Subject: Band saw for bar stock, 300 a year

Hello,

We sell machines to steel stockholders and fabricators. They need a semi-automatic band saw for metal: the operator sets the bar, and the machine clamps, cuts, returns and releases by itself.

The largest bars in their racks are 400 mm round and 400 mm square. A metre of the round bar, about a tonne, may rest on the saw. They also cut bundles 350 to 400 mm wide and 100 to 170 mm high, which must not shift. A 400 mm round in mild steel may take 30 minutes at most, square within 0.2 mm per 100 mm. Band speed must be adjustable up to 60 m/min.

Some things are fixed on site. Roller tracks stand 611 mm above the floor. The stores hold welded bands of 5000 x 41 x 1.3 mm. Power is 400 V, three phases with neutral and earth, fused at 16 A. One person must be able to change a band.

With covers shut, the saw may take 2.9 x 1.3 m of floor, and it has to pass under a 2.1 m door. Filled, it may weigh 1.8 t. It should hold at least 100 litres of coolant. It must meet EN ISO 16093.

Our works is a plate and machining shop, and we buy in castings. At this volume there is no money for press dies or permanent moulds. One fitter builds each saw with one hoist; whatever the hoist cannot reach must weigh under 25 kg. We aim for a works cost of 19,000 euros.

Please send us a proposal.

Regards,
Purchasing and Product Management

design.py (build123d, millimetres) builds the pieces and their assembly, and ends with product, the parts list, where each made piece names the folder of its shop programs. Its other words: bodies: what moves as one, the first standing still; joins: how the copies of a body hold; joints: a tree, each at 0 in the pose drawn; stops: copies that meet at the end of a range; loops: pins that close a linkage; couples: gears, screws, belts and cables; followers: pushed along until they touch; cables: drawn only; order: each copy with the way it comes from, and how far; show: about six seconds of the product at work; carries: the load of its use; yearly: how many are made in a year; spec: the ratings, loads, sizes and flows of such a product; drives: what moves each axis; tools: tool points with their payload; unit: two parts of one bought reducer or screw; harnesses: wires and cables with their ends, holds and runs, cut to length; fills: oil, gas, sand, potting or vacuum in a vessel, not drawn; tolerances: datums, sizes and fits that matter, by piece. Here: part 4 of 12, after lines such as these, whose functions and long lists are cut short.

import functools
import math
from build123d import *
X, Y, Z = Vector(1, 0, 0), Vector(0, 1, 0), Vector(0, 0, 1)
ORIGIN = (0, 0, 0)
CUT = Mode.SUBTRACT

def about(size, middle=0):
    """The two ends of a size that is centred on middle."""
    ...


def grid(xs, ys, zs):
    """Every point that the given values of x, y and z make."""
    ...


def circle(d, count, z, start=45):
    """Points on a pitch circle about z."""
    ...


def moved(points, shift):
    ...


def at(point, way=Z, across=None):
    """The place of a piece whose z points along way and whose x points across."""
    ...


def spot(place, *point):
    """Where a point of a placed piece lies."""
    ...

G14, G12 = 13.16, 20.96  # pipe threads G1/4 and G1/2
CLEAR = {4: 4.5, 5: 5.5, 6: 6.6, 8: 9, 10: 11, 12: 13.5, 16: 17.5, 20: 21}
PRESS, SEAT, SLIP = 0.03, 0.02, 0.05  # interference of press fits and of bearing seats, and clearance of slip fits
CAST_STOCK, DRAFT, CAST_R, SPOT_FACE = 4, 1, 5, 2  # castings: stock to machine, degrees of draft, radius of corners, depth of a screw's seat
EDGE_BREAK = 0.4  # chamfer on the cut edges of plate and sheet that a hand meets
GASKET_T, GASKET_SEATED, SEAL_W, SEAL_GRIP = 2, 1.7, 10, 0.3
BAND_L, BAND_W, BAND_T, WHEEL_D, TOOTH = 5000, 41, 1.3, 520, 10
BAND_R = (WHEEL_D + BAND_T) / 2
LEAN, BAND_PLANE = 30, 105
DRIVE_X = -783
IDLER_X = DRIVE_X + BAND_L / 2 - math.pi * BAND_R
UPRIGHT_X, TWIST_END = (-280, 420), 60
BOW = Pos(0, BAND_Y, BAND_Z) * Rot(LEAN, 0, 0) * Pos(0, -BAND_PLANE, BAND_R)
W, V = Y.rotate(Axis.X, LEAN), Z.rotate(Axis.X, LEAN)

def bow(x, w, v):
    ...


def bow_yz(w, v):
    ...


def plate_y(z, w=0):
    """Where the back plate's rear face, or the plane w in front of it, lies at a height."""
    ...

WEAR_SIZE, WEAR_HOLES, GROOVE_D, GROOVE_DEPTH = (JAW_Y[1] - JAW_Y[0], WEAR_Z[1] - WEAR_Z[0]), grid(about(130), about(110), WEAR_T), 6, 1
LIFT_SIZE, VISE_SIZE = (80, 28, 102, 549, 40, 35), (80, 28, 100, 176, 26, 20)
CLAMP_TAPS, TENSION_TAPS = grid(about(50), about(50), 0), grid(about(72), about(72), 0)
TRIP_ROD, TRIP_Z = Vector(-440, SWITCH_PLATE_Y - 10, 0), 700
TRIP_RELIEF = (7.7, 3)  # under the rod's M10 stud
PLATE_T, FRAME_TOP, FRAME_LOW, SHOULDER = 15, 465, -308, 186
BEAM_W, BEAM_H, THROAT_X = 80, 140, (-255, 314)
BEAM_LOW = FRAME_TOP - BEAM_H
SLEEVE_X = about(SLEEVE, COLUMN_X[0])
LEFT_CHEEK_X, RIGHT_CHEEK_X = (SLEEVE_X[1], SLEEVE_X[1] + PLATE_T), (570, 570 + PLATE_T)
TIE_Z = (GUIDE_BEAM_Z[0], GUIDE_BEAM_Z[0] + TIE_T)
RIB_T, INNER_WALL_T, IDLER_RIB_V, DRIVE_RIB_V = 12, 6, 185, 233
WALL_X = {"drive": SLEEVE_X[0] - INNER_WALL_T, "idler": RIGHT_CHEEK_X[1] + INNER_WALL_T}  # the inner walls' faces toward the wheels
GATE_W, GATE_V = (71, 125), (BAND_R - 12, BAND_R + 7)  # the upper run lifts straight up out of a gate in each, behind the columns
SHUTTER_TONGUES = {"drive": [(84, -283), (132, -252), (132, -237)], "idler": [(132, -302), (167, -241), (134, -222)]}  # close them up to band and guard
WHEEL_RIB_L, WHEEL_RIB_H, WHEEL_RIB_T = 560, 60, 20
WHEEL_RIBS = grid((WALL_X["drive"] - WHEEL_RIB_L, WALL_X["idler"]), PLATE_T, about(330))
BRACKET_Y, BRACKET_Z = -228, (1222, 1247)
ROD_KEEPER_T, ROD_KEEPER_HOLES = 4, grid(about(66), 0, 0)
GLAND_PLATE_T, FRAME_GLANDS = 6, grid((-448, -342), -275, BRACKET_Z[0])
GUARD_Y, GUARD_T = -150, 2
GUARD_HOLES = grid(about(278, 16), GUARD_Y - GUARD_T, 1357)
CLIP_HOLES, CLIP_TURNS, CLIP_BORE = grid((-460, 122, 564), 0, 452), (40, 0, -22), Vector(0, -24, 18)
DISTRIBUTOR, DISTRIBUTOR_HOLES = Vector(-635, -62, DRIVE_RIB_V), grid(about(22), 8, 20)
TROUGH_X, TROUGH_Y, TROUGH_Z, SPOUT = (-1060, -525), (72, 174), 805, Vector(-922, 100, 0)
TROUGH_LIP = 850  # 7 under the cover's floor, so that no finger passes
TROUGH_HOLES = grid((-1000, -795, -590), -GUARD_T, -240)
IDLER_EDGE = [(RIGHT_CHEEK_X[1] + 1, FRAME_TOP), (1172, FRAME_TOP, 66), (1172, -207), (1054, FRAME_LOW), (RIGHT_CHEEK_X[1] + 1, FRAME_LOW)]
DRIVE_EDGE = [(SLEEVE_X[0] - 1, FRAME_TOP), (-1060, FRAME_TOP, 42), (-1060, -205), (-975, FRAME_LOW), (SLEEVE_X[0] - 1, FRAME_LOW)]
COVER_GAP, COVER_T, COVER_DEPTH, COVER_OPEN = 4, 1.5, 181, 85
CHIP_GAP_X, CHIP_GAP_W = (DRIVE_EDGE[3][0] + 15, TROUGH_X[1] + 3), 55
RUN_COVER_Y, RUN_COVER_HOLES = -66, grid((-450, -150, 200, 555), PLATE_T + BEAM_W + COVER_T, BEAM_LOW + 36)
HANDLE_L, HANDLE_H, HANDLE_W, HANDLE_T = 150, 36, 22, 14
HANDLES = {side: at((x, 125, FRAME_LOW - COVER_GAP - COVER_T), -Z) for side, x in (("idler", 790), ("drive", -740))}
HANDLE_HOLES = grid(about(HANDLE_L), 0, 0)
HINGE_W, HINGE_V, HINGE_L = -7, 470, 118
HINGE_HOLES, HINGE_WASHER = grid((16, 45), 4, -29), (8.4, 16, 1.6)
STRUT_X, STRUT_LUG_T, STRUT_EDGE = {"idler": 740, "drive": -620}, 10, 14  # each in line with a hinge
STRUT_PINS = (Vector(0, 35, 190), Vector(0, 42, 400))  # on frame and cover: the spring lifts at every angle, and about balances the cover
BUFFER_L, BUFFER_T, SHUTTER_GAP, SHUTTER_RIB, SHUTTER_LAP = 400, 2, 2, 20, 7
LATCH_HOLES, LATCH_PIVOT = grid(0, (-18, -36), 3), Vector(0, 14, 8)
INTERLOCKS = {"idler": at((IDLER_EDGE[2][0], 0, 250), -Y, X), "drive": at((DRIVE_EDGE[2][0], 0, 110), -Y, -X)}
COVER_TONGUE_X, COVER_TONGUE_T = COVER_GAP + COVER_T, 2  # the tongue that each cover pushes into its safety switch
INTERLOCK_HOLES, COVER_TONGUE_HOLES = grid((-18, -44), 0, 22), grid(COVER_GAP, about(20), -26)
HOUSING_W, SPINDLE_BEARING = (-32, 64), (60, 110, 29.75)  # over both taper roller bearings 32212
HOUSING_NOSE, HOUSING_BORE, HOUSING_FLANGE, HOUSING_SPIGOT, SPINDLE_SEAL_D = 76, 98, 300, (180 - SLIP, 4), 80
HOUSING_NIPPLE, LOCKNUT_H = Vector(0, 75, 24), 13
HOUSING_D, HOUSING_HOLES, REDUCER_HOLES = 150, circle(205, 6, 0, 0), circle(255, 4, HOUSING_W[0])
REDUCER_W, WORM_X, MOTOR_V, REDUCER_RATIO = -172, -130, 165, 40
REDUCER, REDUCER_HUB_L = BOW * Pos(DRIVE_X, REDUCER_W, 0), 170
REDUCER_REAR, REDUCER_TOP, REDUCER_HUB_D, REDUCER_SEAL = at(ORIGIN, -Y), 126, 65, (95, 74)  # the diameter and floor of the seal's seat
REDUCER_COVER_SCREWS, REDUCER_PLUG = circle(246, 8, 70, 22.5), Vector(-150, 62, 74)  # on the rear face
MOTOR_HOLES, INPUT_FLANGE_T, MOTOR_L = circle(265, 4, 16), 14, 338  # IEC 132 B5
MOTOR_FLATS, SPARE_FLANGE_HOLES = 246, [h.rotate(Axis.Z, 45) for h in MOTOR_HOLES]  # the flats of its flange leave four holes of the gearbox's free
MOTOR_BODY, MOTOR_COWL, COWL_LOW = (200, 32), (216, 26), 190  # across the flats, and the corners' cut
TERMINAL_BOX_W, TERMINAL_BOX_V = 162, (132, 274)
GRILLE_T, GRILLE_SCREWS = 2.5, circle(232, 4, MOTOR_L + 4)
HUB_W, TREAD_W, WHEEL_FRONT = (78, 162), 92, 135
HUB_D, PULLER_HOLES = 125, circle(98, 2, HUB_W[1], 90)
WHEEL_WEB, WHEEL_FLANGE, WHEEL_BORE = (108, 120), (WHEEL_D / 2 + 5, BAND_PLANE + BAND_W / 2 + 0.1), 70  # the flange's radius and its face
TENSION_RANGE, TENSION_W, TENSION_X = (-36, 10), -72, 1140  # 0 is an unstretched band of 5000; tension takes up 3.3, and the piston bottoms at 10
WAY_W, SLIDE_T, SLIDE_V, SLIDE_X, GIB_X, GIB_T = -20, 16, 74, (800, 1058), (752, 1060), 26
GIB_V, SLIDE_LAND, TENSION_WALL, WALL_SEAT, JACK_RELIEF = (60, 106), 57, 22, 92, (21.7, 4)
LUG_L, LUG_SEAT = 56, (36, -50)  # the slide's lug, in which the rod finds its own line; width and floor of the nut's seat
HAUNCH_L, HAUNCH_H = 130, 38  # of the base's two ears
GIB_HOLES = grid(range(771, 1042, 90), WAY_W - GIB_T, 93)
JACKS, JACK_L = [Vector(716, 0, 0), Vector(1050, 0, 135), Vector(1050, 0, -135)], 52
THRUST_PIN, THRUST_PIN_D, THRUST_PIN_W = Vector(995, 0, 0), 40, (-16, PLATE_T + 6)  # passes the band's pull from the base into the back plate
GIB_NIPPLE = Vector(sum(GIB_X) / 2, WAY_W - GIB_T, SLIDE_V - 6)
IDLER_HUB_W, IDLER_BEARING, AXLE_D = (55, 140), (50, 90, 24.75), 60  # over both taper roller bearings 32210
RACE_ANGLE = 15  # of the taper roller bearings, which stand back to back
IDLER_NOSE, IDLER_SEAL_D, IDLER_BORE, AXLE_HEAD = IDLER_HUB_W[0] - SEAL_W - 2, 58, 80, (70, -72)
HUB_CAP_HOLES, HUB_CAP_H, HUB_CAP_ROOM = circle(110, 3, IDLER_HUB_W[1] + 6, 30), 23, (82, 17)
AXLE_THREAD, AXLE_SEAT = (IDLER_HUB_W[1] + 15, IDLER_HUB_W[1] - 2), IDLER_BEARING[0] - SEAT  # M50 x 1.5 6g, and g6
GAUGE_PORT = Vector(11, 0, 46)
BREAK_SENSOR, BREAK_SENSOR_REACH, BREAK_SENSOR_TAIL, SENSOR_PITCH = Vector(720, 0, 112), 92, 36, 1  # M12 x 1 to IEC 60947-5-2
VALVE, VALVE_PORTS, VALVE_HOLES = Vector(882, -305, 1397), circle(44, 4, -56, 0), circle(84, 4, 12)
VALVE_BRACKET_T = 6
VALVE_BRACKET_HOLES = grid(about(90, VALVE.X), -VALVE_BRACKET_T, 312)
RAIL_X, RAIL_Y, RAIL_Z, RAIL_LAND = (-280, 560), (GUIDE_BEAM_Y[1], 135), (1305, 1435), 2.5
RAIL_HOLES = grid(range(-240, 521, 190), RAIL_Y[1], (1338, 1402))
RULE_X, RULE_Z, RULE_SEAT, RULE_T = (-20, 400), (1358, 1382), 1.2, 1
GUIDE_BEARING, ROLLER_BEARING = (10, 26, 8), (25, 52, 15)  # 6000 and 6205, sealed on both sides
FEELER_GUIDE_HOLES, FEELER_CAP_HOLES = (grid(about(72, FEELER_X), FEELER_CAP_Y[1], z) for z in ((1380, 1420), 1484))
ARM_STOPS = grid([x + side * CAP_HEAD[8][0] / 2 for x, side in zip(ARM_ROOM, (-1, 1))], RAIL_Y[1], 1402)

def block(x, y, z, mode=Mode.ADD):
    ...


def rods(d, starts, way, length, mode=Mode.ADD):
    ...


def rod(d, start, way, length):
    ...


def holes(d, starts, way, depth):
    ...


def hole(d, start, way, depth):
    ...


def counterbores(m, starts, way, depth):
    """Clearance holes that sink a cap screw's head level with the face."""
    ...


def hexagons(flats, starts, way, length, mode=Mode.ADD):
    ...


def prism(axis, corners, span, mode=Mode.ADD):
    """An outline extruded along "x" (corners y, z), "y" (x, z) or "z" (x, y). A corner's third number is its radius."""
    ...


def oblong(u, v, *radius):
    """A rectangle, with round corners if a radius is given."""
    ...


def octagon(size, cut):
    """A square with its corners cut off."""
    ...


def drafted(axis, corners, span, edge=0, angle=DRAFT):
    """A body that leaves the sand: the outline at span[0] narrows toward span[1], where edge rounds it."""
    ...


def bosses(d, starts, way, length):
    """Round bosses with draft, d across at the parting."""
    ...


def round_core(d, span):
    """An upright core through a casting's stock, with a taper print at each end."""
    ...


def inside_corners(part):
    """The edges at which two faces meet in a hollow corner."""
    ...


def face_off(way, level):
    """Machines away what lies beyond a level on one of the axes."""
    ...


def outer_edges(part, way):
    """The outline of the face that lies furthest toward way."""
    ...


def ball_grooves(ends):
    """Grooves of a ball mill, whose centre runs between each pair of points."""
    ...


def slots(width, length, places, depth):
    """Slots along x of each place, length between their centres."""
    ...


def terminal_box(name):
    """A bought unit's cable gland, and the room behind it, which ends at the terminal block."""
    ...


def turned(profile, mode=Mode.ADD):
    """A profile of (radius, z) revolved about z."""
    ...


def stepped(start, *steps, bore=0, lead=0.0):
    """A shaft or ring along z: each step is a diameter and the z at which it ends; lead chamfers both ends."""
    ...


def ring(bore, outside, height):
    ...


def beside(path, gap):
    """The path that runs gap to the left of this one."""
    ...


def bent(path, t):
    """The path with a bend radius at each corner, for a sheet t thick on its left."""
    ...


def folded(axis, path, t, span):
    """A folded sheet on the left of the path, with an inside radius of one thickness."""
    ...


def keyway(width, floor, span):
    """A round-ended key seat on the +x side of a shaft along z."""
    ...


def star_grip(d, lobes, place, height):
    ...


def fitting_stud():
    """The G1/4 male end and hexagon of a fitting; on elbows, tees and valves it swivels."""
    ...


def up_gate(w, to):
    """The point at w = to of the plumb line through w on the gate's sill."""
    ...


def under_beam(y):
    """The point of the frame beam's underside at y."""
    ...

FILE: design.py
def make_rod_keeper():
    """A fork that keeps the collar in its pocket."""
    with BuildPart() as p:
        prism("z", oblong(about(84), about(54), 5), (-ROD_KEEPER_T, 0))
        slots(LIFT_SIZE[1] + 4, 40, [at(Y * 20, -Z, Y)], ROD_KEEPER_T)
        holes(CLEAR[6], ROD_KEEPER_HOLES, -Z, ROD_KEEPER_T)
    return p.part


def make_short_gusset():
    sole, top = BRACKET_Z[1], 1376
    with BuildPart() as p:
        prism("x", [(BRACKET_Y, sole), (plate_y(sole), sole), (plate_y(top), top), (BRACKET_Y, top)], about(RIB_T, -400))
    return p.part


def make_tall_gusset():
    sole, top = BRACKET_Z[1], 1425
    with BuildPart() as p:
        prism("x", [(BRACKET_Y, sole), (plate_y(sole), sole), (plate_y(top), top), (-258, top), (-258, 1320)], (LEFT_CHEEK_X[1] - RIB_T, LEFT_CHEEK_X[1]))
    return p.part


def make_gland_plate():
    with BuildPart() as p:
        prism("z", [(-500, -315, 8), (-304, -315, 8), (-304, BRACKET_Y), (-418, BRACKET_Y), (-418, -198), (-500, -198, 8)],
            (BRACKET_Z[0], BRACKET_Z[0] + GLAND_PLATE_T))
        holes(50.5, FRAME_GLANDS, Z, GLAND_PLATE_T)
        hole(CLEAR[10], TRIP_ROD + Z * BRACKET_Z[0], Z, GLAND_PLATE_T)
    return p.part


def make_trip_rod():
    with BuildPart() as p:
        stepped(TRIP_Z - 18 - BRACKET_Z[0], (14, 0), TRIP_RELIEF, (10, 18), lead=1)
    return p.part


def make_trip_collar():
    """Sets the height at which the rising frame stops."""
    with BuildPart() as p:
        stepped(-14, (34, 14), bore=14 + SLIP, lead=6)
        hole(6, ORIGIN, -Y, 20)
    return p.part


def make_guard_hanger():
    """Props the tie plate's rear edge from the frame beam."""
    front = bow_yz(PLATE_T + BEAM_W, BEAM_LOW)[0]
    with BuildPart() as p:
        prism("x", [(GUARD_Y, TIE_Z[1]), (front, TIE_Z[1]), under_beam(front), under_beam(GUARD_Y)], about(PLATE_T))
        hole(6, (0, GUARD_Y, GUARD_HOLES[0].Z), Y, 20)
    return p.part


def make_upper_guard():
    with BuildPart() as p:
        prism("y", oblong((THROAT_X[0] + 1, THROAT_X[1] - 1), (TIE_Z[0], 1405), 2), (GUARD_Y - GUARD_T, GUARD_Y))
        holes(CLEAR[6], GUARD_HOLES, Y, GUARD_T)
    return p.part


def make_run_cover():
    """Closes the band's upper run in front and above; it is unscrewed to change the band."""
    flange, knee = (bow_yz(PLATE_T + BEAM_W, BEAM_LOW + v) for v in (50, 16))
    with BuildPart() as p:
        folded("x", [flange, knee, (RUN_COVER_Y, knee[1]), (RUN_COVER_Y, TIE_Z[1] + 2)], COVER_T, (SLEEVE_X[0] + 2, RIGHT_CHEEK_X[1] - 2))
        outside = [f for f in p.faces().filter_by(GeomType.PLANE) if max(f.normal_at().dot(way) for way in (Y, W)) > 0.999]
        free = ShapeList(e for f in outside for e in f.edges().filter_by(Axis.X)).sort_by(Axis.Z)
        chamfer([free[0], free[-1]], EDGE_BREAK)
        for left, right in (LEFT_CHEEK_X, RIGHT_CHEEK_X):
            block((left - 2, right + 2), about(10, RUN_COVER_Y), (TIE_Z[1], 1360), CUT)
        holes(CLEAR[5], [bow(*h) for h in RUN_COVER_HOLES], -W, COVER_T)
    return p.part


def make_chip_trough():
    """Catches what the drive wheel throws off."""
    knee = BOW.position.Z - (TROUGH_Y[0] - BOW.position.Y) / math.tan(math.radians(LEAN))
    inside = [(TROUGH_Y[1], TROUGH_LIP), (TROUGH_Y[1], TROUGH_Z + GUARD_T), (TROUGH_Y[0], TROUGH_Z + GUARD_T), (TROUGH_Y[0], knee), bow_yz(0, -228)]
    with BuildPart() as p:
        folded("x", inside, GUARD_T, TROUGH_X)
        holes(CLEAR[6], [bow(*h) - W for h in TROUGH_HOLES], W, 5)
        block(about(54, SPOUT.X), about(34, SPOUT.Y), (TROUGH_Z, TROUGH_Z + GUARD_T), CUT)
    return p.part


def make_trough_end():
    """Its upper edge follows the cover's floor."""
    (rear, front), floor = TROUGH_Y, TROUGH_Z + GUARD_T
    with BuildPart() as p:
        prism("x", [(rear, floor, GUARD_T), (front, floor, GUARD_T), (front, TROUGH_LIP), (front - 4, TROUGH_LIP), (front - 47, floor + 18), (rear, floor + 18)],
            (0, GUARD_T))
    return p.part


def make_trough_spout():
    with BuildPart() as p:
        prism("z", oblong(about(60), about(40), 4), (-12, 0))
        prism("z", oblong(about(56), about(36), 2), (-12, 0), CUT)
    return p.part


def make_hose_clip():
    with BuildPart() as p:
        block(about(24), (-22, 9), (0, 3))
        rod(35, CLIP_BORE - X * 6, X, 12)
        hole(31, CLIP_BORE - X * 6, X, 12)
        hole(CLEAR[6], ORIGIN, Z, 3)
    return p.part


def make_coolant_distributor():
    with BuildPart() as p:
        prism("z", oblong(about(42), about(32), 4), (0, 20))
        rod(14, (-48, -6, 10), X, 96)
        rod(14, (0, -6, 10), -Y, 36)
        holes(CLEAR[5], DISTRIBUTOR_HOLES, -Z, 20)
    return p.part


def make_work_lamp():
    reach = Vector(180, 125, 0)
    with BuildPart() as p:
        with BuildLine() as neck:
            Spline(*[reach * share + Z * z for share, z in ((0, 25), (0.04, 120), (0.25, 182), (0.58, 208), (0.86, 178), (0.98, 115), (1, 15))], tangents=(Z, -Z))
        with BuildSketch(Plane.XY.offset(25)):
            Circle(7.5)
        sweep(path=neck.line)
        stepped(-14, (10, 0), (24, 30))
        rod(36, reach + Z * 20, -Z, 70)
    return p.part


# ---------------------------------------------------------------- wheel covers


def cover_skirt(edge, side):
    """The strip round a cover; edge runs clockwise in x and v. Its floor ends beside the inner wall, which it passes as it swings up."""
    switch = INTERLOCKS[side]
    with BuildPart() as p:
        folded("y", beside(edge, COVER_GAP), COVER_T, (1, COVER_DEPTH))
        block((0, WALL_X[side] + math.copysign(2, WALL_X[side])), (0, COVER_DEPTH), about(20, FRAME_LOW), CUT)
        chamfer(outer_edges(p.part, Z).sort_by(Axis.Y)[0], EDGE_BREAK)
        holes(CLEAR[6], [spot(HANDLES[side], h) for h in HANDLE_HOLES], Z, COVER_T)
        holes(CLEAR[4], [spot(switch, h) for h in COVER_TONGUE_HOLES], Plane(switch).x_dir, COVER_T)
    return p.part


def cover_face(edge):
    with BuildPart() as p:
        prism("y", beside(bent(beside(edge, COVER_GAP), COVER_T), COVER_T), (COVER_DEPTH, COVER_DEPTH + COVER_T))
        chamfer(outer_edges(p.part, Y), EDGE_BREAK)
    return p.part


def make_idler_cover_skirt():
    return cover_skirt(IDLER_EDGE, "idler")


def make_drive_cover_skirt():
    with BuildPart() as p:
        add(cover_skirt(DRIVE_EDGE[::-1], "drive"))
        prism("z", oblong(CHIP_GAP_X, about(2 * CHIP_GAP_W), 8), about(20, FRAME_LOW), CUT)  # its floor drains into the chip trough
    return p.part


def make_idler_cover_face():
    return cover_face(IDLER_EDGE)


def make_drive_cover_face():
    return cover_face(DRIVE_EDGE[::-1])


def shutter(side):
    """Stiffens a cover's open end. Shut, it leaves less than 20 of the inner wall's gate and slot open, at 120 from the wheel."""
    tongue, rib, edge = SHUTTER_TONGUES[side], COVER_DEPTH - SHUTTER_RIB, GATE_W[0] - SHUTTER_LAP
    top, tip = up_gate(edge, COVER_DEPTH - 4), edge + (GATE_V[1] - GATE_V[0]) * math.tan(math.radians(LEAN))
    with BuildPart() as p:
        prism("x", [(COVER_DEPTH, tongue[0][1]), *[(*corner, 1) for corner in tongue], (rib, tongue[-1][1], 5), (rib, GATE_V[1], 5), (tip, GATE_V[1], 2), top,
            (COVER_DEPTH, top[1])], about(COVER_T))
    return p.part


def make_idler_shutter():
    return shutter("idler")


def make_drive_shutter():
    return shutter("drive")


def make_cover_buffer():
    with BuildPart() as p:
        block(about(INNER_WALL_T), (COVER_DEPTH - BUFFER_T, COVER_DEPTH), about(BUFFER_L))
    return p.part


def make_cover_handle():
    outside, inside, grip = about(HANDLE_L + HANDLE_T), about(HANDLE_L - HANDLE_T), HANDLE_H - 9
    with BuildPart() as p:
        for (left, right), top, radius, mode in ((outside, HANDLE_H, 16, Mode.ADD), (inside, grip, 8, CUT)):
            prism("y", [(left, 0), (right, 0), (right, top, radius), (left, top, radius)], about(HANDLE_W), mode)
        fillet([e for e in p.edges() if abs(e.center().Y) > 1 and e.center().Z > 1], 3)
        holes(6, HANDLE_HOLES, Z, 13)
    return p.part


def hinge_pin_leaf(hand):
    with BuildPart() as p:
        rod(12, ORIGIN, X * hand, HINGE_L / 2)
        rod(7, ORIGIN, X * -hand, HINGE_L / 2 - 5)
        block((0, hand * HINGE_L / 2), (HINGE_HOLES[0].Y, -HINGE_W), (-41, -3))
        holes(CLEAR[8], [(hand * h.X, h.Y, h.Z) for h in HINGE_HOLES], Y, 3)
    return p.part


def hinge_eye_leaf(hand):
    under = FRAME_TOP + COVER_GAP - HINGE_V
    with BuildPart() as p:
        rod(12, (-hand * 0.2, 0, 0), X * -hand, HINGE_L / 2 - 0.2)
        block((-hand * 0.2, -hand * HINGE_L / 2), (0, 40), (under - 3, under))
        hole(7.1, ORIGIN, X * -hand, HINGE_L / 2 - 3)
    return p.part


def make_hinge_washer():
    return ring(*HINGE_WASHER)


def make_left_hinge_pin():
    return hinge_pin_leaf(-1)


def make_right_hinge_pin():
    return hinge_pin_leaf(1)


def make_left_hinge_eye():
    return hinge_eye_leaf(-1)


def make_right_hinge_eye():
    return hinge_eye_leaf(1)


def make_strut_post():
    """Stands in the corner between the back plate and a wheel rib."""
    pin, rib = STRUT_PINS[0], WHEEL_RIBS[1].Z + WHEEL_RIB_T / 2
    front, top = pin.Y + STRUT_EDGE, pin.Z + STRUT_EDGE
    with BuildPart() as p:
        prism("x", [(PLATE_T, rib), (front, rib), (front, top, 12), (PLATE_T, top)], (-STRUT_LUG_T, 0))
        hole(8, pin, -X, STRUT_LUG_T)
    return p.part


def make_strut_lug():
    """A gusset under the cover's top, from the hinge to the face."""
    pin, top = STRUT_PINS[1], FRAME_TOP + COVER_GAP
    (rear, front), low = about(2 * STRUT_EDGE, pin.Y), pin.Z - STRUT_EDGE
    with BuildPart() as p:
        prism("x", [(rear, low, 12), (front, low), (COVER_DEPTH, top - 40), (COVER_DEPTH, top), (rear + 8, top)], (-STRUT_LUG_T, 0))
        hole(8, pin, -X, STRUT_LUG_T)
    return p.part


def strut_eye():
    rod(20, (1, 0, 0), X, 10)
    hole(10.1, ORIGIN, X, 12)


def make_gas_spring_tube():
    with BuildPart() as p:
        rod(8, (6, 0, 0), -Z, 20)
        rod(18, (6, 0, -20), -Z, 160)
        hole(8.1, (6, 0, -25), -Z, 155)
        strut_eye()
    return p.part


def make_gas_spring_rod():
    with BuildPart() as p:
        rod(8, (6, 0, 0), Z, 178)
        strut_eye()
    return p.part


def make_strut_screw():
    with BuildPart() as p:
        stepped(-10, (8, 0), (10, 12), (16, 19))
        hexagons(5, [(0, 0, 19)], -Z, 4, CUT)
    return p.part


def make_latch_base():
    with BuildPart() as p:
        block(about(26), (-45, 4), (0, 3))
        for x in ((-13, -9), (9, 13)):
            prism("x", [(-8, 0), (20, 0), (20, 14, 5), (4, 14)], x)
        rod(5, LATCH_PIVOT - X * 13, X, 26)
        holes(CLEAR[5], LATCH_HOLES, -Z, 3)
    return p.part


def make_latch_lever():
    """The closing cover's keeper lifts it by its ramp."""
    with BuildPart() as p:
        rod(11, LATCH_PIVOT - X * 8.8, X, 17.6)
        prism("x", [(13, 8), (17, 8), (17, -56, 2), (14, -56), (7, -42), (7, -40), (13, -40)], about(17.6))
        hole(5.1, LATCH_PIVOT - X * 9, X, 18)
    return p.part


def make_latch_keeper():
    with BuildPart() as p:
        block(about(20), (COVER_GAP + COVER_T, COVER_GAP + COVER_T + 6), (-40, -25))
    return p.part


def make_interlock_switch():
    """Its head overhangs the back plate and takes the cover's tongue."""
    with BuildPart() as p:
        prism("z", oblong((-62, 0), about(30), 3), (0, 22))
        prism("z", oblong((-10, 20), about(32), 2), (0, 30))
        rod(14, (-62, 0, 11), -X, 22)
        holes(CLEAR[5], INTERLOCK_HOLES, -Z, 22)
        block(about(COVER_TONGUE_T + 3, COVER_TONGUE_X + COVER_TONGUE_T / 2), about(22), (0, 24), CUT)
    return p.part


def make_cover_tongue():
    half = [(18, -33, 3), (18, -19, 3), (7, -14), (7, 16), (4, 20)]
    with BuildPart() as p:
        prism("x", half + [(-y, *rest) for y, *rest in half[::-1]], (COVER_TONGUE_X, COVER_TONGUE_X + COVER_TONGUE_T))
        prism("x", oblong(about(7), (4, 14), 1), (0, 10), CUT)
        holes(CLEAR[4], COVER_TONGUE_HOLES, X, 10)
    return p.part


# ---------------------------------------------------------------- band drive: round pieces lie along z = w


BAND_TWIST, TWIST_X = 90 - LEAN, (DRIVE_X + TWIST_END, IDLER_X - TWIST_END)


def tooth_places():
    """Each tooth's place on the band, from the foot of the drive wheel round by the idler; y points to the band's back."""
    run, middle = IDLER_X - DRIVE_X, Pos((DRIVE_X + IDLER_X) / 2, BAND_PLANE, 0)
    for half_turn in (0, 180):
        for s in range(0, BAND_L // 2, TOOTH):
            share = min(1, *((DRIVE_X + s - flat) / (upright - flat) for flat, upright in zip(TWIST_X, UPRIGHT_X)))
            twist, wrap = 0 if half_turn else BAND_TWIST * max(0, share), math.degrees(max(0, s - run) / BAND_R)
            yield middle * Rot(0, half_turn, 0) * Pos(min(s, run) - run / 2, 0, 0) * Rot(0, -wrap, 0) * Pos(0, 0, -BAND_R) * Rot(twist, 0, 0)


def make_band():
    """The guides twist the lower run upright; its teeth cut toward the drive wheel."""
    flat, upright = (Plane((0, BAND_PLANE, -BAND_R), Y.rotate(Axis.X, a), X) for a in (0, BAND_TWIST))
    (back, face), tip = about(TOOTH - 0.3), -BAND_W / 2
    with BuildPart() as gullet:
        prism("z", [(back, tip - 1), (back, tip - 0.1), (face - 1, tip + 3.5), (face, tip - 1)], about(4))
    with BuildPart() as p:
        with BuildSketch(Plane(((DRIVE_X + IDLER_X) / 2, BAND_PLANE, 0), X, Y)):
            SlotCenterToCenter(IDLER_X - DRIVE_X, WHEEL_D + 2 * BAND_T)
            SlotCenterToCenter(IDLER_X - DRIVE_X, WHEEL_D, mode=CUT)
        extrude(amount=BAND_W / 2, both=True)
        block(TWIST_X, about(2 * BAND_W, BAND_PLANE), about(10, -BAND_R), CUT)
        for plane, start, end, angle in ((flat, TWIST_X[0], UPRIGHT_X[0], BAND_TWIST), (upright, UPRIGHT_X[1], TWIST_X[1], -BAND_TWIST)):
            section = plane.offset(start)
            add(Solid.extrude_linear_with_rotation(Face.make_rect(BAND_W, BAND_T, section), section.origin, X * (end - start), angle))
        with BuildSketch(upright.offset(UPRIGHT_X[0])):
            Rectangle(BAND_W, BAND_T)
        extrude(amount=UPRIGHT_X[1] - UPRIGHT_X[0])
        with Locations(*tooth_places()):
            add(gullet.part, mode=CUT)
    return p.part


def wheel_casting(hub_d, hub, core):
    """Rim, web, six ribs and hub; it is parted at the web's front face."""
    r, inside, boss, (back, parting) = WHEEL_D / 2 + CAST_STOCK, WHEEL_D / 2 - 18, hub_d / 2, WHEEL_WEB
    (low, high), rim, flange = (hub[0] - CAST_STOCK, hub[1] + CAST_STOCK), (TREAD_W - CAST_STOCK, WHEEL_FRONT + CAST_STOCK), WHEEL_FLANGE[0] + CAST_STOCK
    ribs = [drafted("z", oblong((boss - 10, inside + 8), about(12)), (parting, tip)) for tip in (TREAD_W + 3, WHEEL_FRONT - 3)]
    with BuildPart() as p:
        turned([(0, low), (boss, low), (boss + 1.5, back), (inside, back), (inside + 1, rim[0]), (r, rim[0]), (r + 1, parting), (flange + 1, parting),
            (flange, rim[1]), (inside + 1, rim[1]), (inside, parting), (boss + 1.5, parting), (boss, high), (0, high)])
        with PolarLocations(0, 6):
            add(ribs)
        fillet(inside_corners(p.part), 3)
        with Locations(*circle(320, 6, back, 30)):
            Cone(43, 42, parting - back, align=(Align.CENTER, Align.CENTER, Align.MIN), mode=CUT)
        add(core, mode=CUT)
    return p.part


def wheel_stock(hub):
    """What is turned off, as outlines of radius and w. The flange takes the band's back, and the teeth overhang the other edge."""
    middle, rim = (0, WHEEL_D / 4), (WHEEL_D / 4, WHEEL_FLANGE[0] + 20)
    faces = [oblong(span, (w, w + side * 20)) for span, ends in ((middle, hub), (rim, (TREAD_W, WHEEL_FRONT))) for w, side in zip(ends, (-1, 1))]
    return [*faces, oblong((WHEEL_FLANGE[0], rim[1]), (TREAD_W, WHEEL_FRONT)), oblong((WHEEL_D / 2, rim[1]), (TREAD_W, WHEEL_FLANGE[1]))]


def drive_wheel_core():
    return round_core(WHEEL_BORE - 2 * CAST_STOCK, HUB_W)


def drive_wheel_casting():
    return wheel_casting(HUB_D, HUB_W, drive_wheel_core())


def make_drive_wheel():
    """Warmed and pushed on; the fit alone carries the peak torque."""
    with BuildPart() as p:
        add(drive_wheel_casting())
        for outline in wheel_stock(HUB_W):
            turned(outline, CUT)
        hole(WHEEL_BORE, (0, 0, HUB_W[0]), Z, HUB_W[1] - HUB_W[0])
        block((0, WHEEL_KEYWAY), about(WHEEL_KEY[0]), HUB_W, CUT)  # keyed hub 70
        holes(10, PULLER_HOLES, -Z, 22)
    return p.part


IDLER_ENDS = (IDLER_NOSE, IDLER_HUB_W[1])


def idler_wheel_core():
    return round_core(IDLER_BORE, IDLER_ENDS)


def idler_wheel_casting():
    return wheel_casting(130, IDLER_ENDS, idler_wheel_core())


def bearing_seats(bearing, span, ends):
    """The two seats of a pair of bearings, as outlines of radius and w; each runs out to an end of the hub."""
    _, outside, width = bearing
    return [oblong((0, (outside - SEAT) / 2), (end, w + side * width)) for end, w, side in zip(ends, span, (1, -1))]


def idler_wheel_seats():
    return bearing_seats(IDLER_BEARING, IDLER_HUB_W, IDLER_ENDS)


def make_idler_wheel():
    with BuildPart() as p:
        add(idler_wheel_casting())
        for outline in wheel_stock(IDLER_ENDS) + idler_wheel_seats():
            turned(outline, CUT)
        holes(6, HUB_CAP_HOLES, -Z, 22)
    return p.part


HOUSING_ENDS = (HOUSING_W[0] - HOUSING_SPIGOT[1], HOUSING_NOSE)


def housing_core():
    return round_core(HOUSING_BORE, HOUSING_ENDS)


def housing_casting():
    flange, barrel, low, high = HOUSING_FLANGE / 2 + CAST_STOCK, HOUSING_D / 2 + CAST_STOCK, HOUSING_ENDS[0] - CAST_STOCK, HOUSING_NOSE + CAST_STOCK
    with BuildPart() as p:
        turned([(0, low), (flange + 1, low), (flange, CAST_STOCK), (barrel + 1.5, CAST_STOCK), (barrel, high), (0, high)])
        fillet(inside_corners(p.part), 8)
        add(housing_core(), mode=CUT)
    return p.part


def housing_stock():
    """What is turned off, as outlines of radius and w."""
    (low, high), clear = HOUSING_ENDS, HOUSING_FLANGE / 2 + 20
    steps = ((0, low - 20, low), (0, high, high + 20), (HOUSING_FLANGE, low, high), (HOUSING_SPIGOT[0], low, HOUSING_W[0]), (HOUSING_D - SLIP, 0, high))
    return [oblong((d / 2, clear), span) for d, *span in steps]


def housing_seats():
    return bearing_seats(SPINDLE_BEARING, HOUSING_W, HOUSING_ENDS)


def make_spindle_housing():
    """The reducer's flange closes it behind."""
    with BuildPart() as p:
        add(housing_casting())
        for outline in housing_stock() + housing_seats():
            turned(outline, CUT)
        holes(12, HOUSING_HOLES, -Z, 26)
        holes(12, REDUCER_HOLES, Z, 26)
        hole(10, HOUSING_NIPPLE, -Y, 30)
    return p.part


def shaft_seal(shaft, outside):
    """DIN 3760 A; the lip looks toward -z."""
    r, out = shaft / 2, (outside + SEAL_GRIP) / 2
    with BuildPart() as p:
        turned([(r, 2), (r + 2, 0), (r + 4, 1), (r + 4, SEAL_W - 2.5), (out - 2.5, SEAL_W - 2.5), (out - 2.5, 0), (out, 0), (out, SEAL_W), (r + 1.5, SEAL_W), (r, 3)])
    return p.part


def make_spindle_seal():
    return shaft_seal(SPINDLE_SEAL_D, SPINDLE_BEARING[1])


def make_idler_seal():
    return shaft_seal(IDLER_SEAL_D, IDLER_BEARING[1])


SHAFT_END = REDUCER_W - REDUCER_HUB_L / 2 + 1
REDUCER_KEY, WHEEL_KEY, MOTOR_KEY = (14, 9, 17, (-235, -110)), (20, 12, 27.5, (84, 154)), (10, 8, 14, (-74, -10))  # width, height, floor, span
WHEEL_KEYWAY, WHEEL_SEAT_END, SHAFT_THREAD = WHEEL_BORE / 2 + 4.9, HUB_W[1] - 4, (HOUSING_W[0] - 16, HOUSING_W[0] + 2)
WHEEL_SEAT, WHEEL_THREAD = WHEEL_BORE + 2 * SEAT, (HUB_W[1] + 15, HUB_W[1] - 2)


def make_drive_shaft():
    rear = REDUCER_W + REDUCER_HUB_L / 2
    with BuildPart() as p:
        stepped(SHAFT_END, (45 - PRESS, rear), (56, SHAFT_THREAD[0]), (60, SHAFT_THREAD[1]), (60 + SEAT, HOUSING_W[1]),
            (70, HOUSING_NOSE - SEAL_W), (SPINDLE_SEAL_D, HUB_W[0]), (WHEEL_SEAT, WHEEL_SEAT_END), (60, WHEEL_THREAD[0]), lead=1.5)
        turned([(WHEEL_SEAT / 2, WHEEL_SEAT_END - 2), (WHEEL_SEAT / 2, WHEEL_SEAT_END), (WHEEL_SEAT / 2 - 0.7, WHEEL_SEAT_END)], CUT)  # leads the wheel on
        for width, _, floor, span in (REDUCER_KEY, WHEEL_KEY):  # keyed shafts 45 and 70
            keyway(width, floor, span)
        for end, inward in ((SHAFT_END, 1), (WHEEL_THREAD[0], -1)):  # centre holes
            turned([(0, end), (2, end), (0, end + 3.5 * inward)], CUT)
    return p.part


def key(width, height, floor, span):
    with BuildPart() as p:
        with BuildSketch(Plane(at((floor, 0, sum(span) / 2), X, Z))):
            SlotOverall(span[1] - span[0], width)
        extrude(amount=height)
    return p.part


def make_reducer_key():
    return key(*REDUCER_KEY)


def make_wheel_key():
    return key(*WHEEL_KEY)


def locknut(m, outside):
    with BuildPart() as p:
        stepped(0, (outside, LOCKNUT_H), bore=m, lead=1.5)
        with PolarLocations(outside / 2, 4):
            Box(6, 7, 30, mode=CUT)
    return p.part


def make_spindle_nut():
    return locknut(60, 80)


def make_axle_nut():
    return locknut(50, 70)


def taper_ring(size, outer, split):
    """The cone or the cup of a taper roller bearing, large end down; they part at the mean diameter split."""
    bore, outside, width = size
    seat, race, rise = (outside if outer else bore) / 2, split / 2 + 0.02 * outer, width / 2 * math.tan(math.radians(RACE_ANGLE))
    with BuildPart() as p:
        turned([(seat, 0), (race + rise, 0), (race - rise, width), (seat, width)])
    return p.part


def bearing_ring(size, outer, split):
    """The inner or the outer ring of a bearing; they part at the diameter split."""
    bore, outside, width = size
    with BuildPart() as p:
        stepped(0, (outside if outer else split, width), bore=split + 0.1 if outer else bore)
    return p.part


def make_spindle_bearing_cone():
    return taper_ring(SPINDLE_BEARING, False, 84)


def make_spindle_bearing_cup():
    return taper_ring(SPINDLE_BEARING, True, 84)


def make_idler_bearing_cone():
    return taper_ring(IDLER_BEARING, False, 72)


def make_idler_bearing_cup():
    return taper_ring(IDLER_BEARING, True, 72)


def make_roller_bearing_inner():
    return bearing_ring(ROLLER_BEARING, False, 33.6)


def make_roller_bearing_outer():
    return bearing_ring(ROLLER_BEARING, True, 33.6)


def make_guide_bearing_inner():
    return bearing_ring(GUIDE_BEARING, False, 15.1)


def make_guide_bearing_outer():
    return bearing_ring(GUIDE_BEARING, True, 15.1)

def make_reducer_case():
    """Worm reducer of 130 centre distance, with an output flange and an IEC 132 B5 input."""
    flange, side, (seal_d, seal_floor) = HOUSING_W[0] - REDUCER_W, REDUCER_HUB_L / 2, REDUCER_SEAL
    side_holes = [spot(REDUCER_REAR, h) for h in circle(215, 8, 81, 0)]
    with BuildPart() as p:
        prism("y", oblong((-150, 147), about(2 * REDUCER_TOP), 10), (-56, 66))
        for v in about(2 * REDUCER_TOP - 14):  # feet at the corners
            for x in ((-150, -100), (97, 147)):
                prism("y", oblong(x, about(14, v), 5), about(148))
        prism("y", oblong((133, 147), about(2 * REDUCER_TOP), 5), about(148))
        prism("y", oblong((-174, -118), (-66, 86), 8), about(132))
        for x in range(-170, -125, 13):  # cooling ribs along the worm
            prism("y", oblong(about(5, x), (-62, 42), 2), about(150))
        rod(32, spot(REDUCER_REAR, REDUCER_PLUG), Y, 12)
        rod(92, (WORM_X, 0, -132), Z, 262)
        with Locations((WORM_X, 0, 112)):
            Cone(46, 118, MOTOR_V - 126, align=(Align.CENTER, Align.CENTER, Align.MIN))
        rod(300, (WORM_X, 0, MOTOR_V), -Z, INPUT_FLANGE_T)
        with BuildSketch(Plane(REDUCER_REAR)):  # side cover
            Circle(121)
            with Locations(*[(s.X, s.Y) for s in REDUCER_COVER_SCREWS]):
                Circle(11)
        extrude(amount=REDUCER_COVER_SCREWS[0].Z)
        with BuildSketch(Plane(REDUCER_REAR)) as scallops:  # its flange face
            Circle(106)
            with Locations(*[(h.X, h.Z) for h in side_holes]):
                Circle(14)
            fillet([v for v in scallops.vertices() if abs(Vector(v).length - 106) < 0.01], 14)
        extrude(amount=81)
        rod(180, (0, -side, 0), Y, side + flange)
        rod(300, (0, flange, 0), -Y, 16)
        with BuildSketch(Plane(REDUCER_REAR).offset(side)):
            Circle(80)
            Circle(60, mode=CUT)
        extrude(amount=-6, mode=CUT)
        hole(180, (0, flange, 0), -Y, 5)
        hole(130, (0, flange, 0), -Y, flange - side)
        hole(seal_d, (0, -seal_floor, 0), -Y, 20)
        hole(REDUCER_HUB_D + 0.1, (0, -side, 0), Y, REDUCER_HUB_L)
        hole(212, (0, -45, 0), Y, 90)
        hole(56 + 0.1, (WORM_X, 0, -112), Z, 252)
        hole(52 + 0.1, (WORM_X, 0, 0), Z, MOTOR_V)
        hole(230, (WORM_X, 0, MOTOR_V), -Z, 4.5)
        holes(12, side_holes, Y, 20)
        holes(CLEAR[12], [(h.X, flange, h.Y) for h in REDUCER_HOLES], -Y, 16)
        holes(14.5, [(WORM_X + h.X, h.Y, MOTOR_V) for h in MOTOR_HOLES + SPARE_FLANGE_HOLES], -Z, INPUT_FLANGE_T)
    return p.part


def make_reducer_seal():
    return shaft_seal(REDUCER_HUB_D, REDUCER_SEAL[0])


def socket_head(d, height, key):
    """What shows of a screw or plug in a bought unit."""
    with BuildPart() as p:
        stepped(0, (d, height), lead=0.5)
        hexagons(key, [Z * height], -Z, 0.6 * height, CUT)
    return p.part


def make_reducer_cover_screw():
    return socket_head(13, 8, 6)


def make_reducer_oil_plug():
    return socket_head(22, 5, 8)


def make_reducer_plate():
    with BuildPart() as p:
        prism("z", oblong((72, 132), (-50, 58), 3), (REDUCER_TOP, REDUCER_TOP + 0.5))
    return p.part


def make_reducer_hub():
    with BuildPart() as p:
        stepped(-REDUCER_HUB_L / 2, (REDUCER_HUB_D, -44.9), (110, -20), (203, 20), (110, 44.9), (REDUCER_HUB_D, REDUCER_HUB_L / 2), bore=45)
        block((0, 26.3), about(14), about(REDUCER_HUB_L), CUT)
    return p.part


def make_reducer_worm():
    with BuildPart() as p:
        stepped(-MOTOR_V - 111.9, (56, 139.9 - MOTOR_V), (52, -6))
        hole(38, ORIGIN, -Z, 82)
        block((0, 22.3), about(10), (-82, 0), CUT)
    return p.part


def make_motor_case():
    with BuildPart() as p:
        stepped(-4, (230 - SLIP, 0), (300, 16))
        with PolarLocations(MOTOR_FLATS / 2, 4):
            Box(50, 300, 40, align=(Align.MIN, Align.CENTER, Align.CENTER), mode=CUT)
        prism("z", octagon(*MOTOR_BODY), (16, TERMINAL_BOX_V[1]))
        with Locations((0, 0, 105)), PolarLocations(100, 4), GridLocations(0, 16, 1, 8):
            Box(12, 7, 130, mode=CUT)  # cooling slots
        prism("y", oblong(about(TERMINAL_BOX_W), TERMINAL_BOX_V, 6), (-137, -90))
        prism("y", oblong(about(TERMINAL_BOX_W + 3), (TERMINAL_BOX_V[0] - 1.5, TERMINAL_BOX_V[1] + 1.5), 7), (-141, -137))  # the box's lid
        block(about(104), (-118, -90), (22, TERMINAL_BOX_V[0]))
        with Locations((0, -118, 100)), GridLocations(13, 0, 5, 1):
            Box(7, 12, 56, mode=CUT)
        terminal_box("band motor")
        hole(45.1, (0, 0, -4), Z, 244)
        hole(110.2, (0, 0, 40), Z, 170)
        holes(14.5, MOTOR_HOLES, -Z, 16)
    return p.part


def make_encoder_plug():
    with BuildPart() as p:
        stepped(0, (24, 6), (20, 40), lead=1)
    return p.part


def make_encoder_boot():
    with BuildPart() as p:
        turned([(0, 40), (9, 40), (9, 52), (6.5, 66), (0, 66)])
    return p.part


def make_blanking_plug():
    with BuildPart() as p:
        stepped(0, (28, 8), (24, 24), lead=2)
    return p.part


def make_motor_shaft():
    width, height, floor, span = MOTOR_KEY
    with BuildPart() as p:
        stepped(-80, (38 - PRESS, 0), (45, 40.1), (109, 209.9), (45, 238), lead=1)
        block((floor, floor + height), about(width), span)
    return p.part


def cowl_outline():
    return [(*corner, 16) for corner in octagon(*MOTOR_COWL)]


def make_motor_cowl():
    with BuildPart() as p:
        prism("z", cowl_outline(), (COWL_LOW, MOTOR_L))
        prism("z", octagon(*MOTOR_BODY), (COWL_LOW, MOTOR_L), CUT)
        block(about(TERMINAL_BOX_W + 2), (-110, -80), (COWL_LOW, TERMINAL_BOX_V[1] + 1), CUT)
    return p.part


def make_motor_fan():
    """The forced cooling fan with its top plate."""
    with BuildPart() as p:
        prism("z", cowl_outline(), (MOTOR_L, MOTOR_L + 4))
        rods(7, circle(204, 4, MOTOR_L + 4, 0), Z, 3)
        rod(184, (0, 0, MOTOR_L), -Z, 40)
        hole(176, (0, 0, MOTOR_L + 4), -Z, 44)
        rod(70, (0, 0, MOTOR_L - 2), -Z, 38)
        with Locations((0, 0, MOTOR_L - 20)), PolarLocations(58, 5):
            Box(58, 50, 2, rotation=(30, 0, 0))
    return p.part


def make_fan_grille():
    screw = socket_head(9, 3, 3)
    with BuildPart() as p:
        with BuildSketch(Plane.XY.offset(MOTOR_L + 4)):
            for r in range(90, 15, -9):
                Circle(r)
                Circle(r - 2.2, mode=CUT)
            for angle in (45, -45):
                SlotOverall(236, 6, rotation=angle)
        extrude(amount=GRILLE_T)
        rods(12, GRILLE_SCREWS, Z, GRILLE_T)
        with Locations(*moved(GRILLE_SCREWS, Z * GRILLE_T)):
            add(screw)
    return p.part


# ---------------------------------------------------------------- tensioner


def tension_base_casting():
    """It is parted at its back, and has a raised pad for the ways and a window for the axle. Two haunches lead the wall's moment round the ways' end."""
    back, plate, end, ear, side = -2, WAY_W + 2, TENSION_X + CAST_STOCK + 1.5, JACKS[1], GIB_V[1] + 6
    root, toe, face = ear.X - HAUNCH_L, GIB_X[1] + 12, TENSION_X - TENSION_WALL
    half = [(JACKS[0].X - 30, 30, 20), (GIB_X[0] - 12, 66), (GIB_X[0] - 12, side, 6), (root - 30, side, 10), (root - 5, side + 16, 10),
        (ear.X - 30, ear.Z + 30, 24), (ear.X + 30, ear.Z + 30, 24), (face, side + 6, 10), (end, side + 6)]
    haunch = [(root, side, 4), (root, side + 12, 4), (ear.X - 29, ear.Z + 24, 18), (ear.X + 28, ear.Z + 24, 18), (face - 2, side, 4), (end - 8, side, 4),
        (end - 8, 58), (toe, 58, 4), (toe, side, 8)]
    with BuildPart() as wall:
        add(drafted("y", oblong((face - CAST_STOCK, end), about(240)), (back, -140)))
        prism("x", [(back, -98), (back, 98), (-136, 68, 14), (-136, -68, 14)], about(100, TENSION_X), Mode.INTERSECT)
    with BuildPart() as p:
        for v in about(138):
            add(drafted("y", oblong((toe + 6, TENSION_X), about(12, v), 4), (back, -80)))
        prism("z", [(toe + 6, -HAUNCH_H - 5), (toe + 6, -80), (face, -80)], about(200), CUT)
        add([wall.part, drafted("y", half + [(x, -v, *r) for x, v, *r in half[::-1]], (back, plate))])
        add(drafted("y", oblong((GIB_X[0] - 4, GIB_X[1] + 2), about(2 * GIB_V[1] - 4), 6), (back, WAY_W - CAST_STOCK)))
        add([drafted("y", [(x, hand * v, *r) for x, v, *r in haunch], (back, -HAUNCH_H)) for hand in (1, -1)])
        bosses(48, moved(JACKS[:1], Y * back), -Y, HAUNCH_H + back)
        fillet(inside_corners(p.part), 3)
        add(drafted("y", oblong((IDLER_X + TENSION_RANGE[0] - 38, IDLER_X + TENSION_RANGE[1] + 38), about(76), 32), (WAY_W - CAST_STOCK, back)), mode=CUT)
    return p.part


def make_tension_base():
    """Bears against the thrust pin, and stands on three hollow screws, which tilt it to track the band."""
    with BuildPart() as p:
        add(tension_base_casting())
        face_off(X, TENSION_X)
        block((GIB_X[0] - 8, GIB_X[1] + 6), (WAY_W, WAY_W - 10), about(2 * GIB_V[1]), CUT)
        holes(24, JACKS, -Y, HAUNCH_H + 3)
        hole(THRUST_PIN_D, THRUST_PIN, -Y, -WAY_W)
        holes(10, [(h.X, WAY_W, side * h.Z) for h in GIB_HOLES for side in (1, -1)], Y, 18)
        hole(34, (TENSION_X, TENSION_W, 0), -X, 30)
        holes(CLEAR[12], [(TENSION_X, TENSION_W + h.X, h.Y) for h in TENSION_TAPS], -X, 30)
        slots(20, WALL_SEAT, [at((TENSION_X - TENSION_WALL - 10, WAY_W - CAST_STOCK, 0), -Y, Z)], 120)  # the seat of the screws' heads
    return p.part


def make_thrust_pin():
    """Its nose has play enough for the base to tilt."""
    with BuildPart() as p:
        stepped(THRUST_PIN_W[0], (THRUST_PIN_D - 0.2, 0), (THRUST_PIN_D - SLIP, THRUST_PIN_W[1]), lead=1)
    return p.part


def make_tracking_screw():
    with BuildPart() as p:
        stepped(0, (24, JACK_L - 11 - JACK_RELIEF[1]), (JACK_RELIEF[0], JACK_L - 9), lead=1)
        hexagons(30, [(0, 0, JACK_L - 11)], Z, 11)
        hole(CLEAR[12], ORIGIN, Z, JACK_L)
    return p.part


def make_tension_gib():
    lip, top = WAY_W - SLIDE_T - 0.1, WAY_W - GIB_T
    with BuildPart() as p:
        prism("x", [(WAY_W, SLIDE_V + SLIP), (WAY_W, GIB_V[1]), (top, GIB_V[1]), (top, GIB_V[0]), (lip, GIB_V[0]), (lip, SLIDE_V + SLIP)], GIB_X)
        counterbores(10, GIB_HOLES, Y, GIB_T)
        hole(10, GIB_NIPPLE, Y, GIB_T)
    return p.part


def tension_slide_casting():
    parting, end = WAY_W + CAST_STOCK, SLIDE_X[1] + CAST_STOCK + 1.5
    with BuildPart() as lug:
        add(drafted("y", oblong((SLIDE_X[1] - LUG_L - CAST_STOCK - 1, end), about(76)), (parting, -94)))
        fillet(lug.edges().group_by(Axis.Y)[0].filter_by(Axis.X), 10)
    with BuildPart() as p:
        add(drafted("y", oblong((SLIDE_X[0], end), about(2 * (SLIDE_V + CAST_STOCK))), (parting, WAY_W - SLIDE_T - CAST_STOCK)))
        add([lug.part, *(drafted("y", oblong((SLIDE_X[0], end), about(16, v)), (parting, -56)) for v in about(80))])
        bosses(88, [(IDLER_X, parting, 0)], -Y, 70)
        fillet(inside_corners(p.part), 3)
    return p.part


def make_tension_slide():
    sole = WAY_W - SLIP
    with BuildPart() as p:
        add(tension_slide_casting())
        for way, level in ((Y, sole), (X, SLIDE_X[1]), (Z, SLIDE_V), (-Z, -SLIDE_V)):
            face_off(way, level)
        for side in (1, -1):
            block(SLIDE_X, (sole - SLIDE_T, TENSION_W), (side * SLIDE_LAND, side * SLIDE_V), CUT)
        hole(AXLE_D, (IDLER_X, 0, 0), -Y, 90)
        hole(AXLE_HEAD[0] + 2, (IDLER_X, AXLE_HEAD[1], 0), -Y, 20)
        hole(CLEAR[20], (SLIDE_X[1], TENSION_W, 0), -X, LUG_L)
        slots(20, LUG_SEAT[0], [at((SLIDE_X[1] - LUG_L - 10, LUG_SEAT[1], 0), -Y, Z)], 60)
        ball_grooves(grease_grooves(1) + grease_grooves(-1))
        holes(3, grid(GIB_NIPPLE.X, sole, about(2 * GIB_NIPPLE.Z)), -Y, SLIDE_T)
    return p.part


def grease_grooves(side):
    """The ends of the grooves in the tension slide's sole (1) or under the gibs' nipples (-1); a hole joins each pair."""
    face = WAY_W - SLIDE_T * (side < 0)
    return [grid((SLIDE_X[0] + 20, SLIDE_X[1] - 20), face + side * (GROOVE_D / 2 - GROOVE_DEPTH), v) for v in about(2 * GIB_NIPPLE.Z)]


def make_idler_axle():
    """Both cones slide on, so that the nut sets their play; a taper leads the seal's lip on."""
    shoulder, r = IDLER_HUB_W[0], IDLER_SEAL_D / 2
    with BuildPart() as p:
        stepped(AXLE_HEAD[1] - 10, AXLE_HEAD, (AXLE_D + 2 * PRESS, WAY_W), (IDLER_SEAL_D, shoulder), (AXLE_SEAT, AXLE_THREAD[1]),
            (50, AXLE_THREAD[0]), lead=1.5)
        turned([(r, shoulder - 2), (r, shoulder), (r - 0.7, shoulder)], CUT)
    return p.part


def make_hub_cap():
    with BuildPart() as p:
        stepped(IDLER_HUB_W[1], (126, IDLER_HUB_W[1] + 6), (92, IDLER_HUB_W[1] + HUB_CAP_H), lead=1)
        hole(HUB_CAP_ROOM[0], Z * IDLER_HUB_W[1], Z, HUB_CAP_ROOM[1])
        hole(10, Z * IDLER_HUB_W[1], Z, HUB_CAP_H)
        holes(CLEAR[6], HUB_CAP_HOLES, -Z, 6)
    return p.part


def make_breakage_sensor():
    """Counts the idler wheel's ribs, which pass 3 from its face; it is set by its thread and nut."""
    with BuildPart() as p:
        stepped(-BREAK_SENSOR_REACH, (12, 8), (16, BREAK_SENSOR_TAIL))
        hexagons(17, [ORIGIN], Z, 4)
    return p.part


def make_gauge_valve():
    """A tee with a needle valve, on the tension cylinder's rod end."""
    with BuildPart() as p:
        fitting_stud()
        block(about(22), about(22), (8, GAUGE_PORT.Z + 13))
        rod(17, GAUGE_PORT, -X, 102)
        rod(10, (0, -11, 22), -Y, 70)
        star_grip(56, 4, at((0, -81, 22), -Y), 9)
        hole(G14, GAUGE_PORT, -X, 12)
    return p.part


def make_tension_gauge():
    with BuildPart() as p:
        stepped(-10, (G14, 0), (16, 6), (60, 28), (64, 33))
        hole(56, (0, 0, 33), -Z, 2)
    return p.part


def make_valve_bracket():
    with BuildPart() as p:
        folded("x", [bow_yz(0, 295), (plate_y(VALVE.Z), VALVE.Z), (VALVE.Y - 52, VALVE.Z)], VALVE_BRACKET_T, about(112, VALVE.X))
        hole(66, VALVE, -Z, VALVE_BRACKET_T)
        holes(6, moved(VALVE_HOLES, VALVE), -Z, 12 + VALVE_BRACKET_T)
        holes(CLEAR[6], [bow(*h) - W for h in VALVE_BRACKET_HOLES], W, VALVE_BRACKET_T + 2)
    return p.part


def make_tension_valve():
    with BuildPart() as p:
        stepped(-56, (64, 0), (100, 12), (60, 20))
        hole(14.1, (0, 0, 20), -Z, 40)
        holes(CLEAR[6], VALVE_HOLES, -Z, 12)
        holes(G14, VALVE_PORTS, Z, 12)
    return p.part


def make_valve_lever():
    with BuildPart() as p:
        stepped(-19.9, (14, 20.1), (44, 42), lead=2)
        rod(8, (0, 0, 32), X, 94)
    return p.part


def make_lever_ball():
    with BuildPart() as p:
        Sphere(14)
        hole(8, ORIGIN, -Z, 14)
    return p.part


# ---------------------------------------------------------------- band guides


def flank(y):
    """How far the 60 degree dovetail has narrowed on each side at y."""
    return (RAIL_Y[1] - RAIL_LAND - y) * math.tan(math.radians(30))


def make_guide_rail():
    (root, face), (low, top) = RAIL_Y, RAIL_Z
    with BuildPart() as p:
        prism("x", [(root, low + flank(root)), (face - RAIL_LAND, low), (face, low), (face, top), (face - RAIL_LAND, top), (root, top - flank(root))], RAIL_X)
        block(RAIL_X, (face - RULE_SEAT, face), RULE_Z, CUT)
        counterbores(10, RAIL_HOLES, -Y, face - root)
        holes(6, [(h.X, face, h.Z) for h in FEELER_GUIDE_HOLES], -Y, 15)
        holes(8, ARM_STOPS, -Y, 18)
    return p.part


def rule_ticks():
    """Where each tick begins, and its length."""
    return [(Vector(x, RULE_T - RULE_SEAT, RULE_Z[0] + 2), 8 if x % 50 else 14) for x in range(RULE_X[0] + 10, RULE_X[1], 10)]


def make_rule():
    with BuildPart() as p:
        block(RULE_X, (-RULE_SEAT, RULE_T - RULE_SEAT), (RULE_Z[0] + 0.2, RULE_Z[1] - 0.2))
        for (x, y, z), length in rule_ticks():
            block(about(0.4, x), (y - 0.3, y), (z, z + length), CUT)
    return p.part
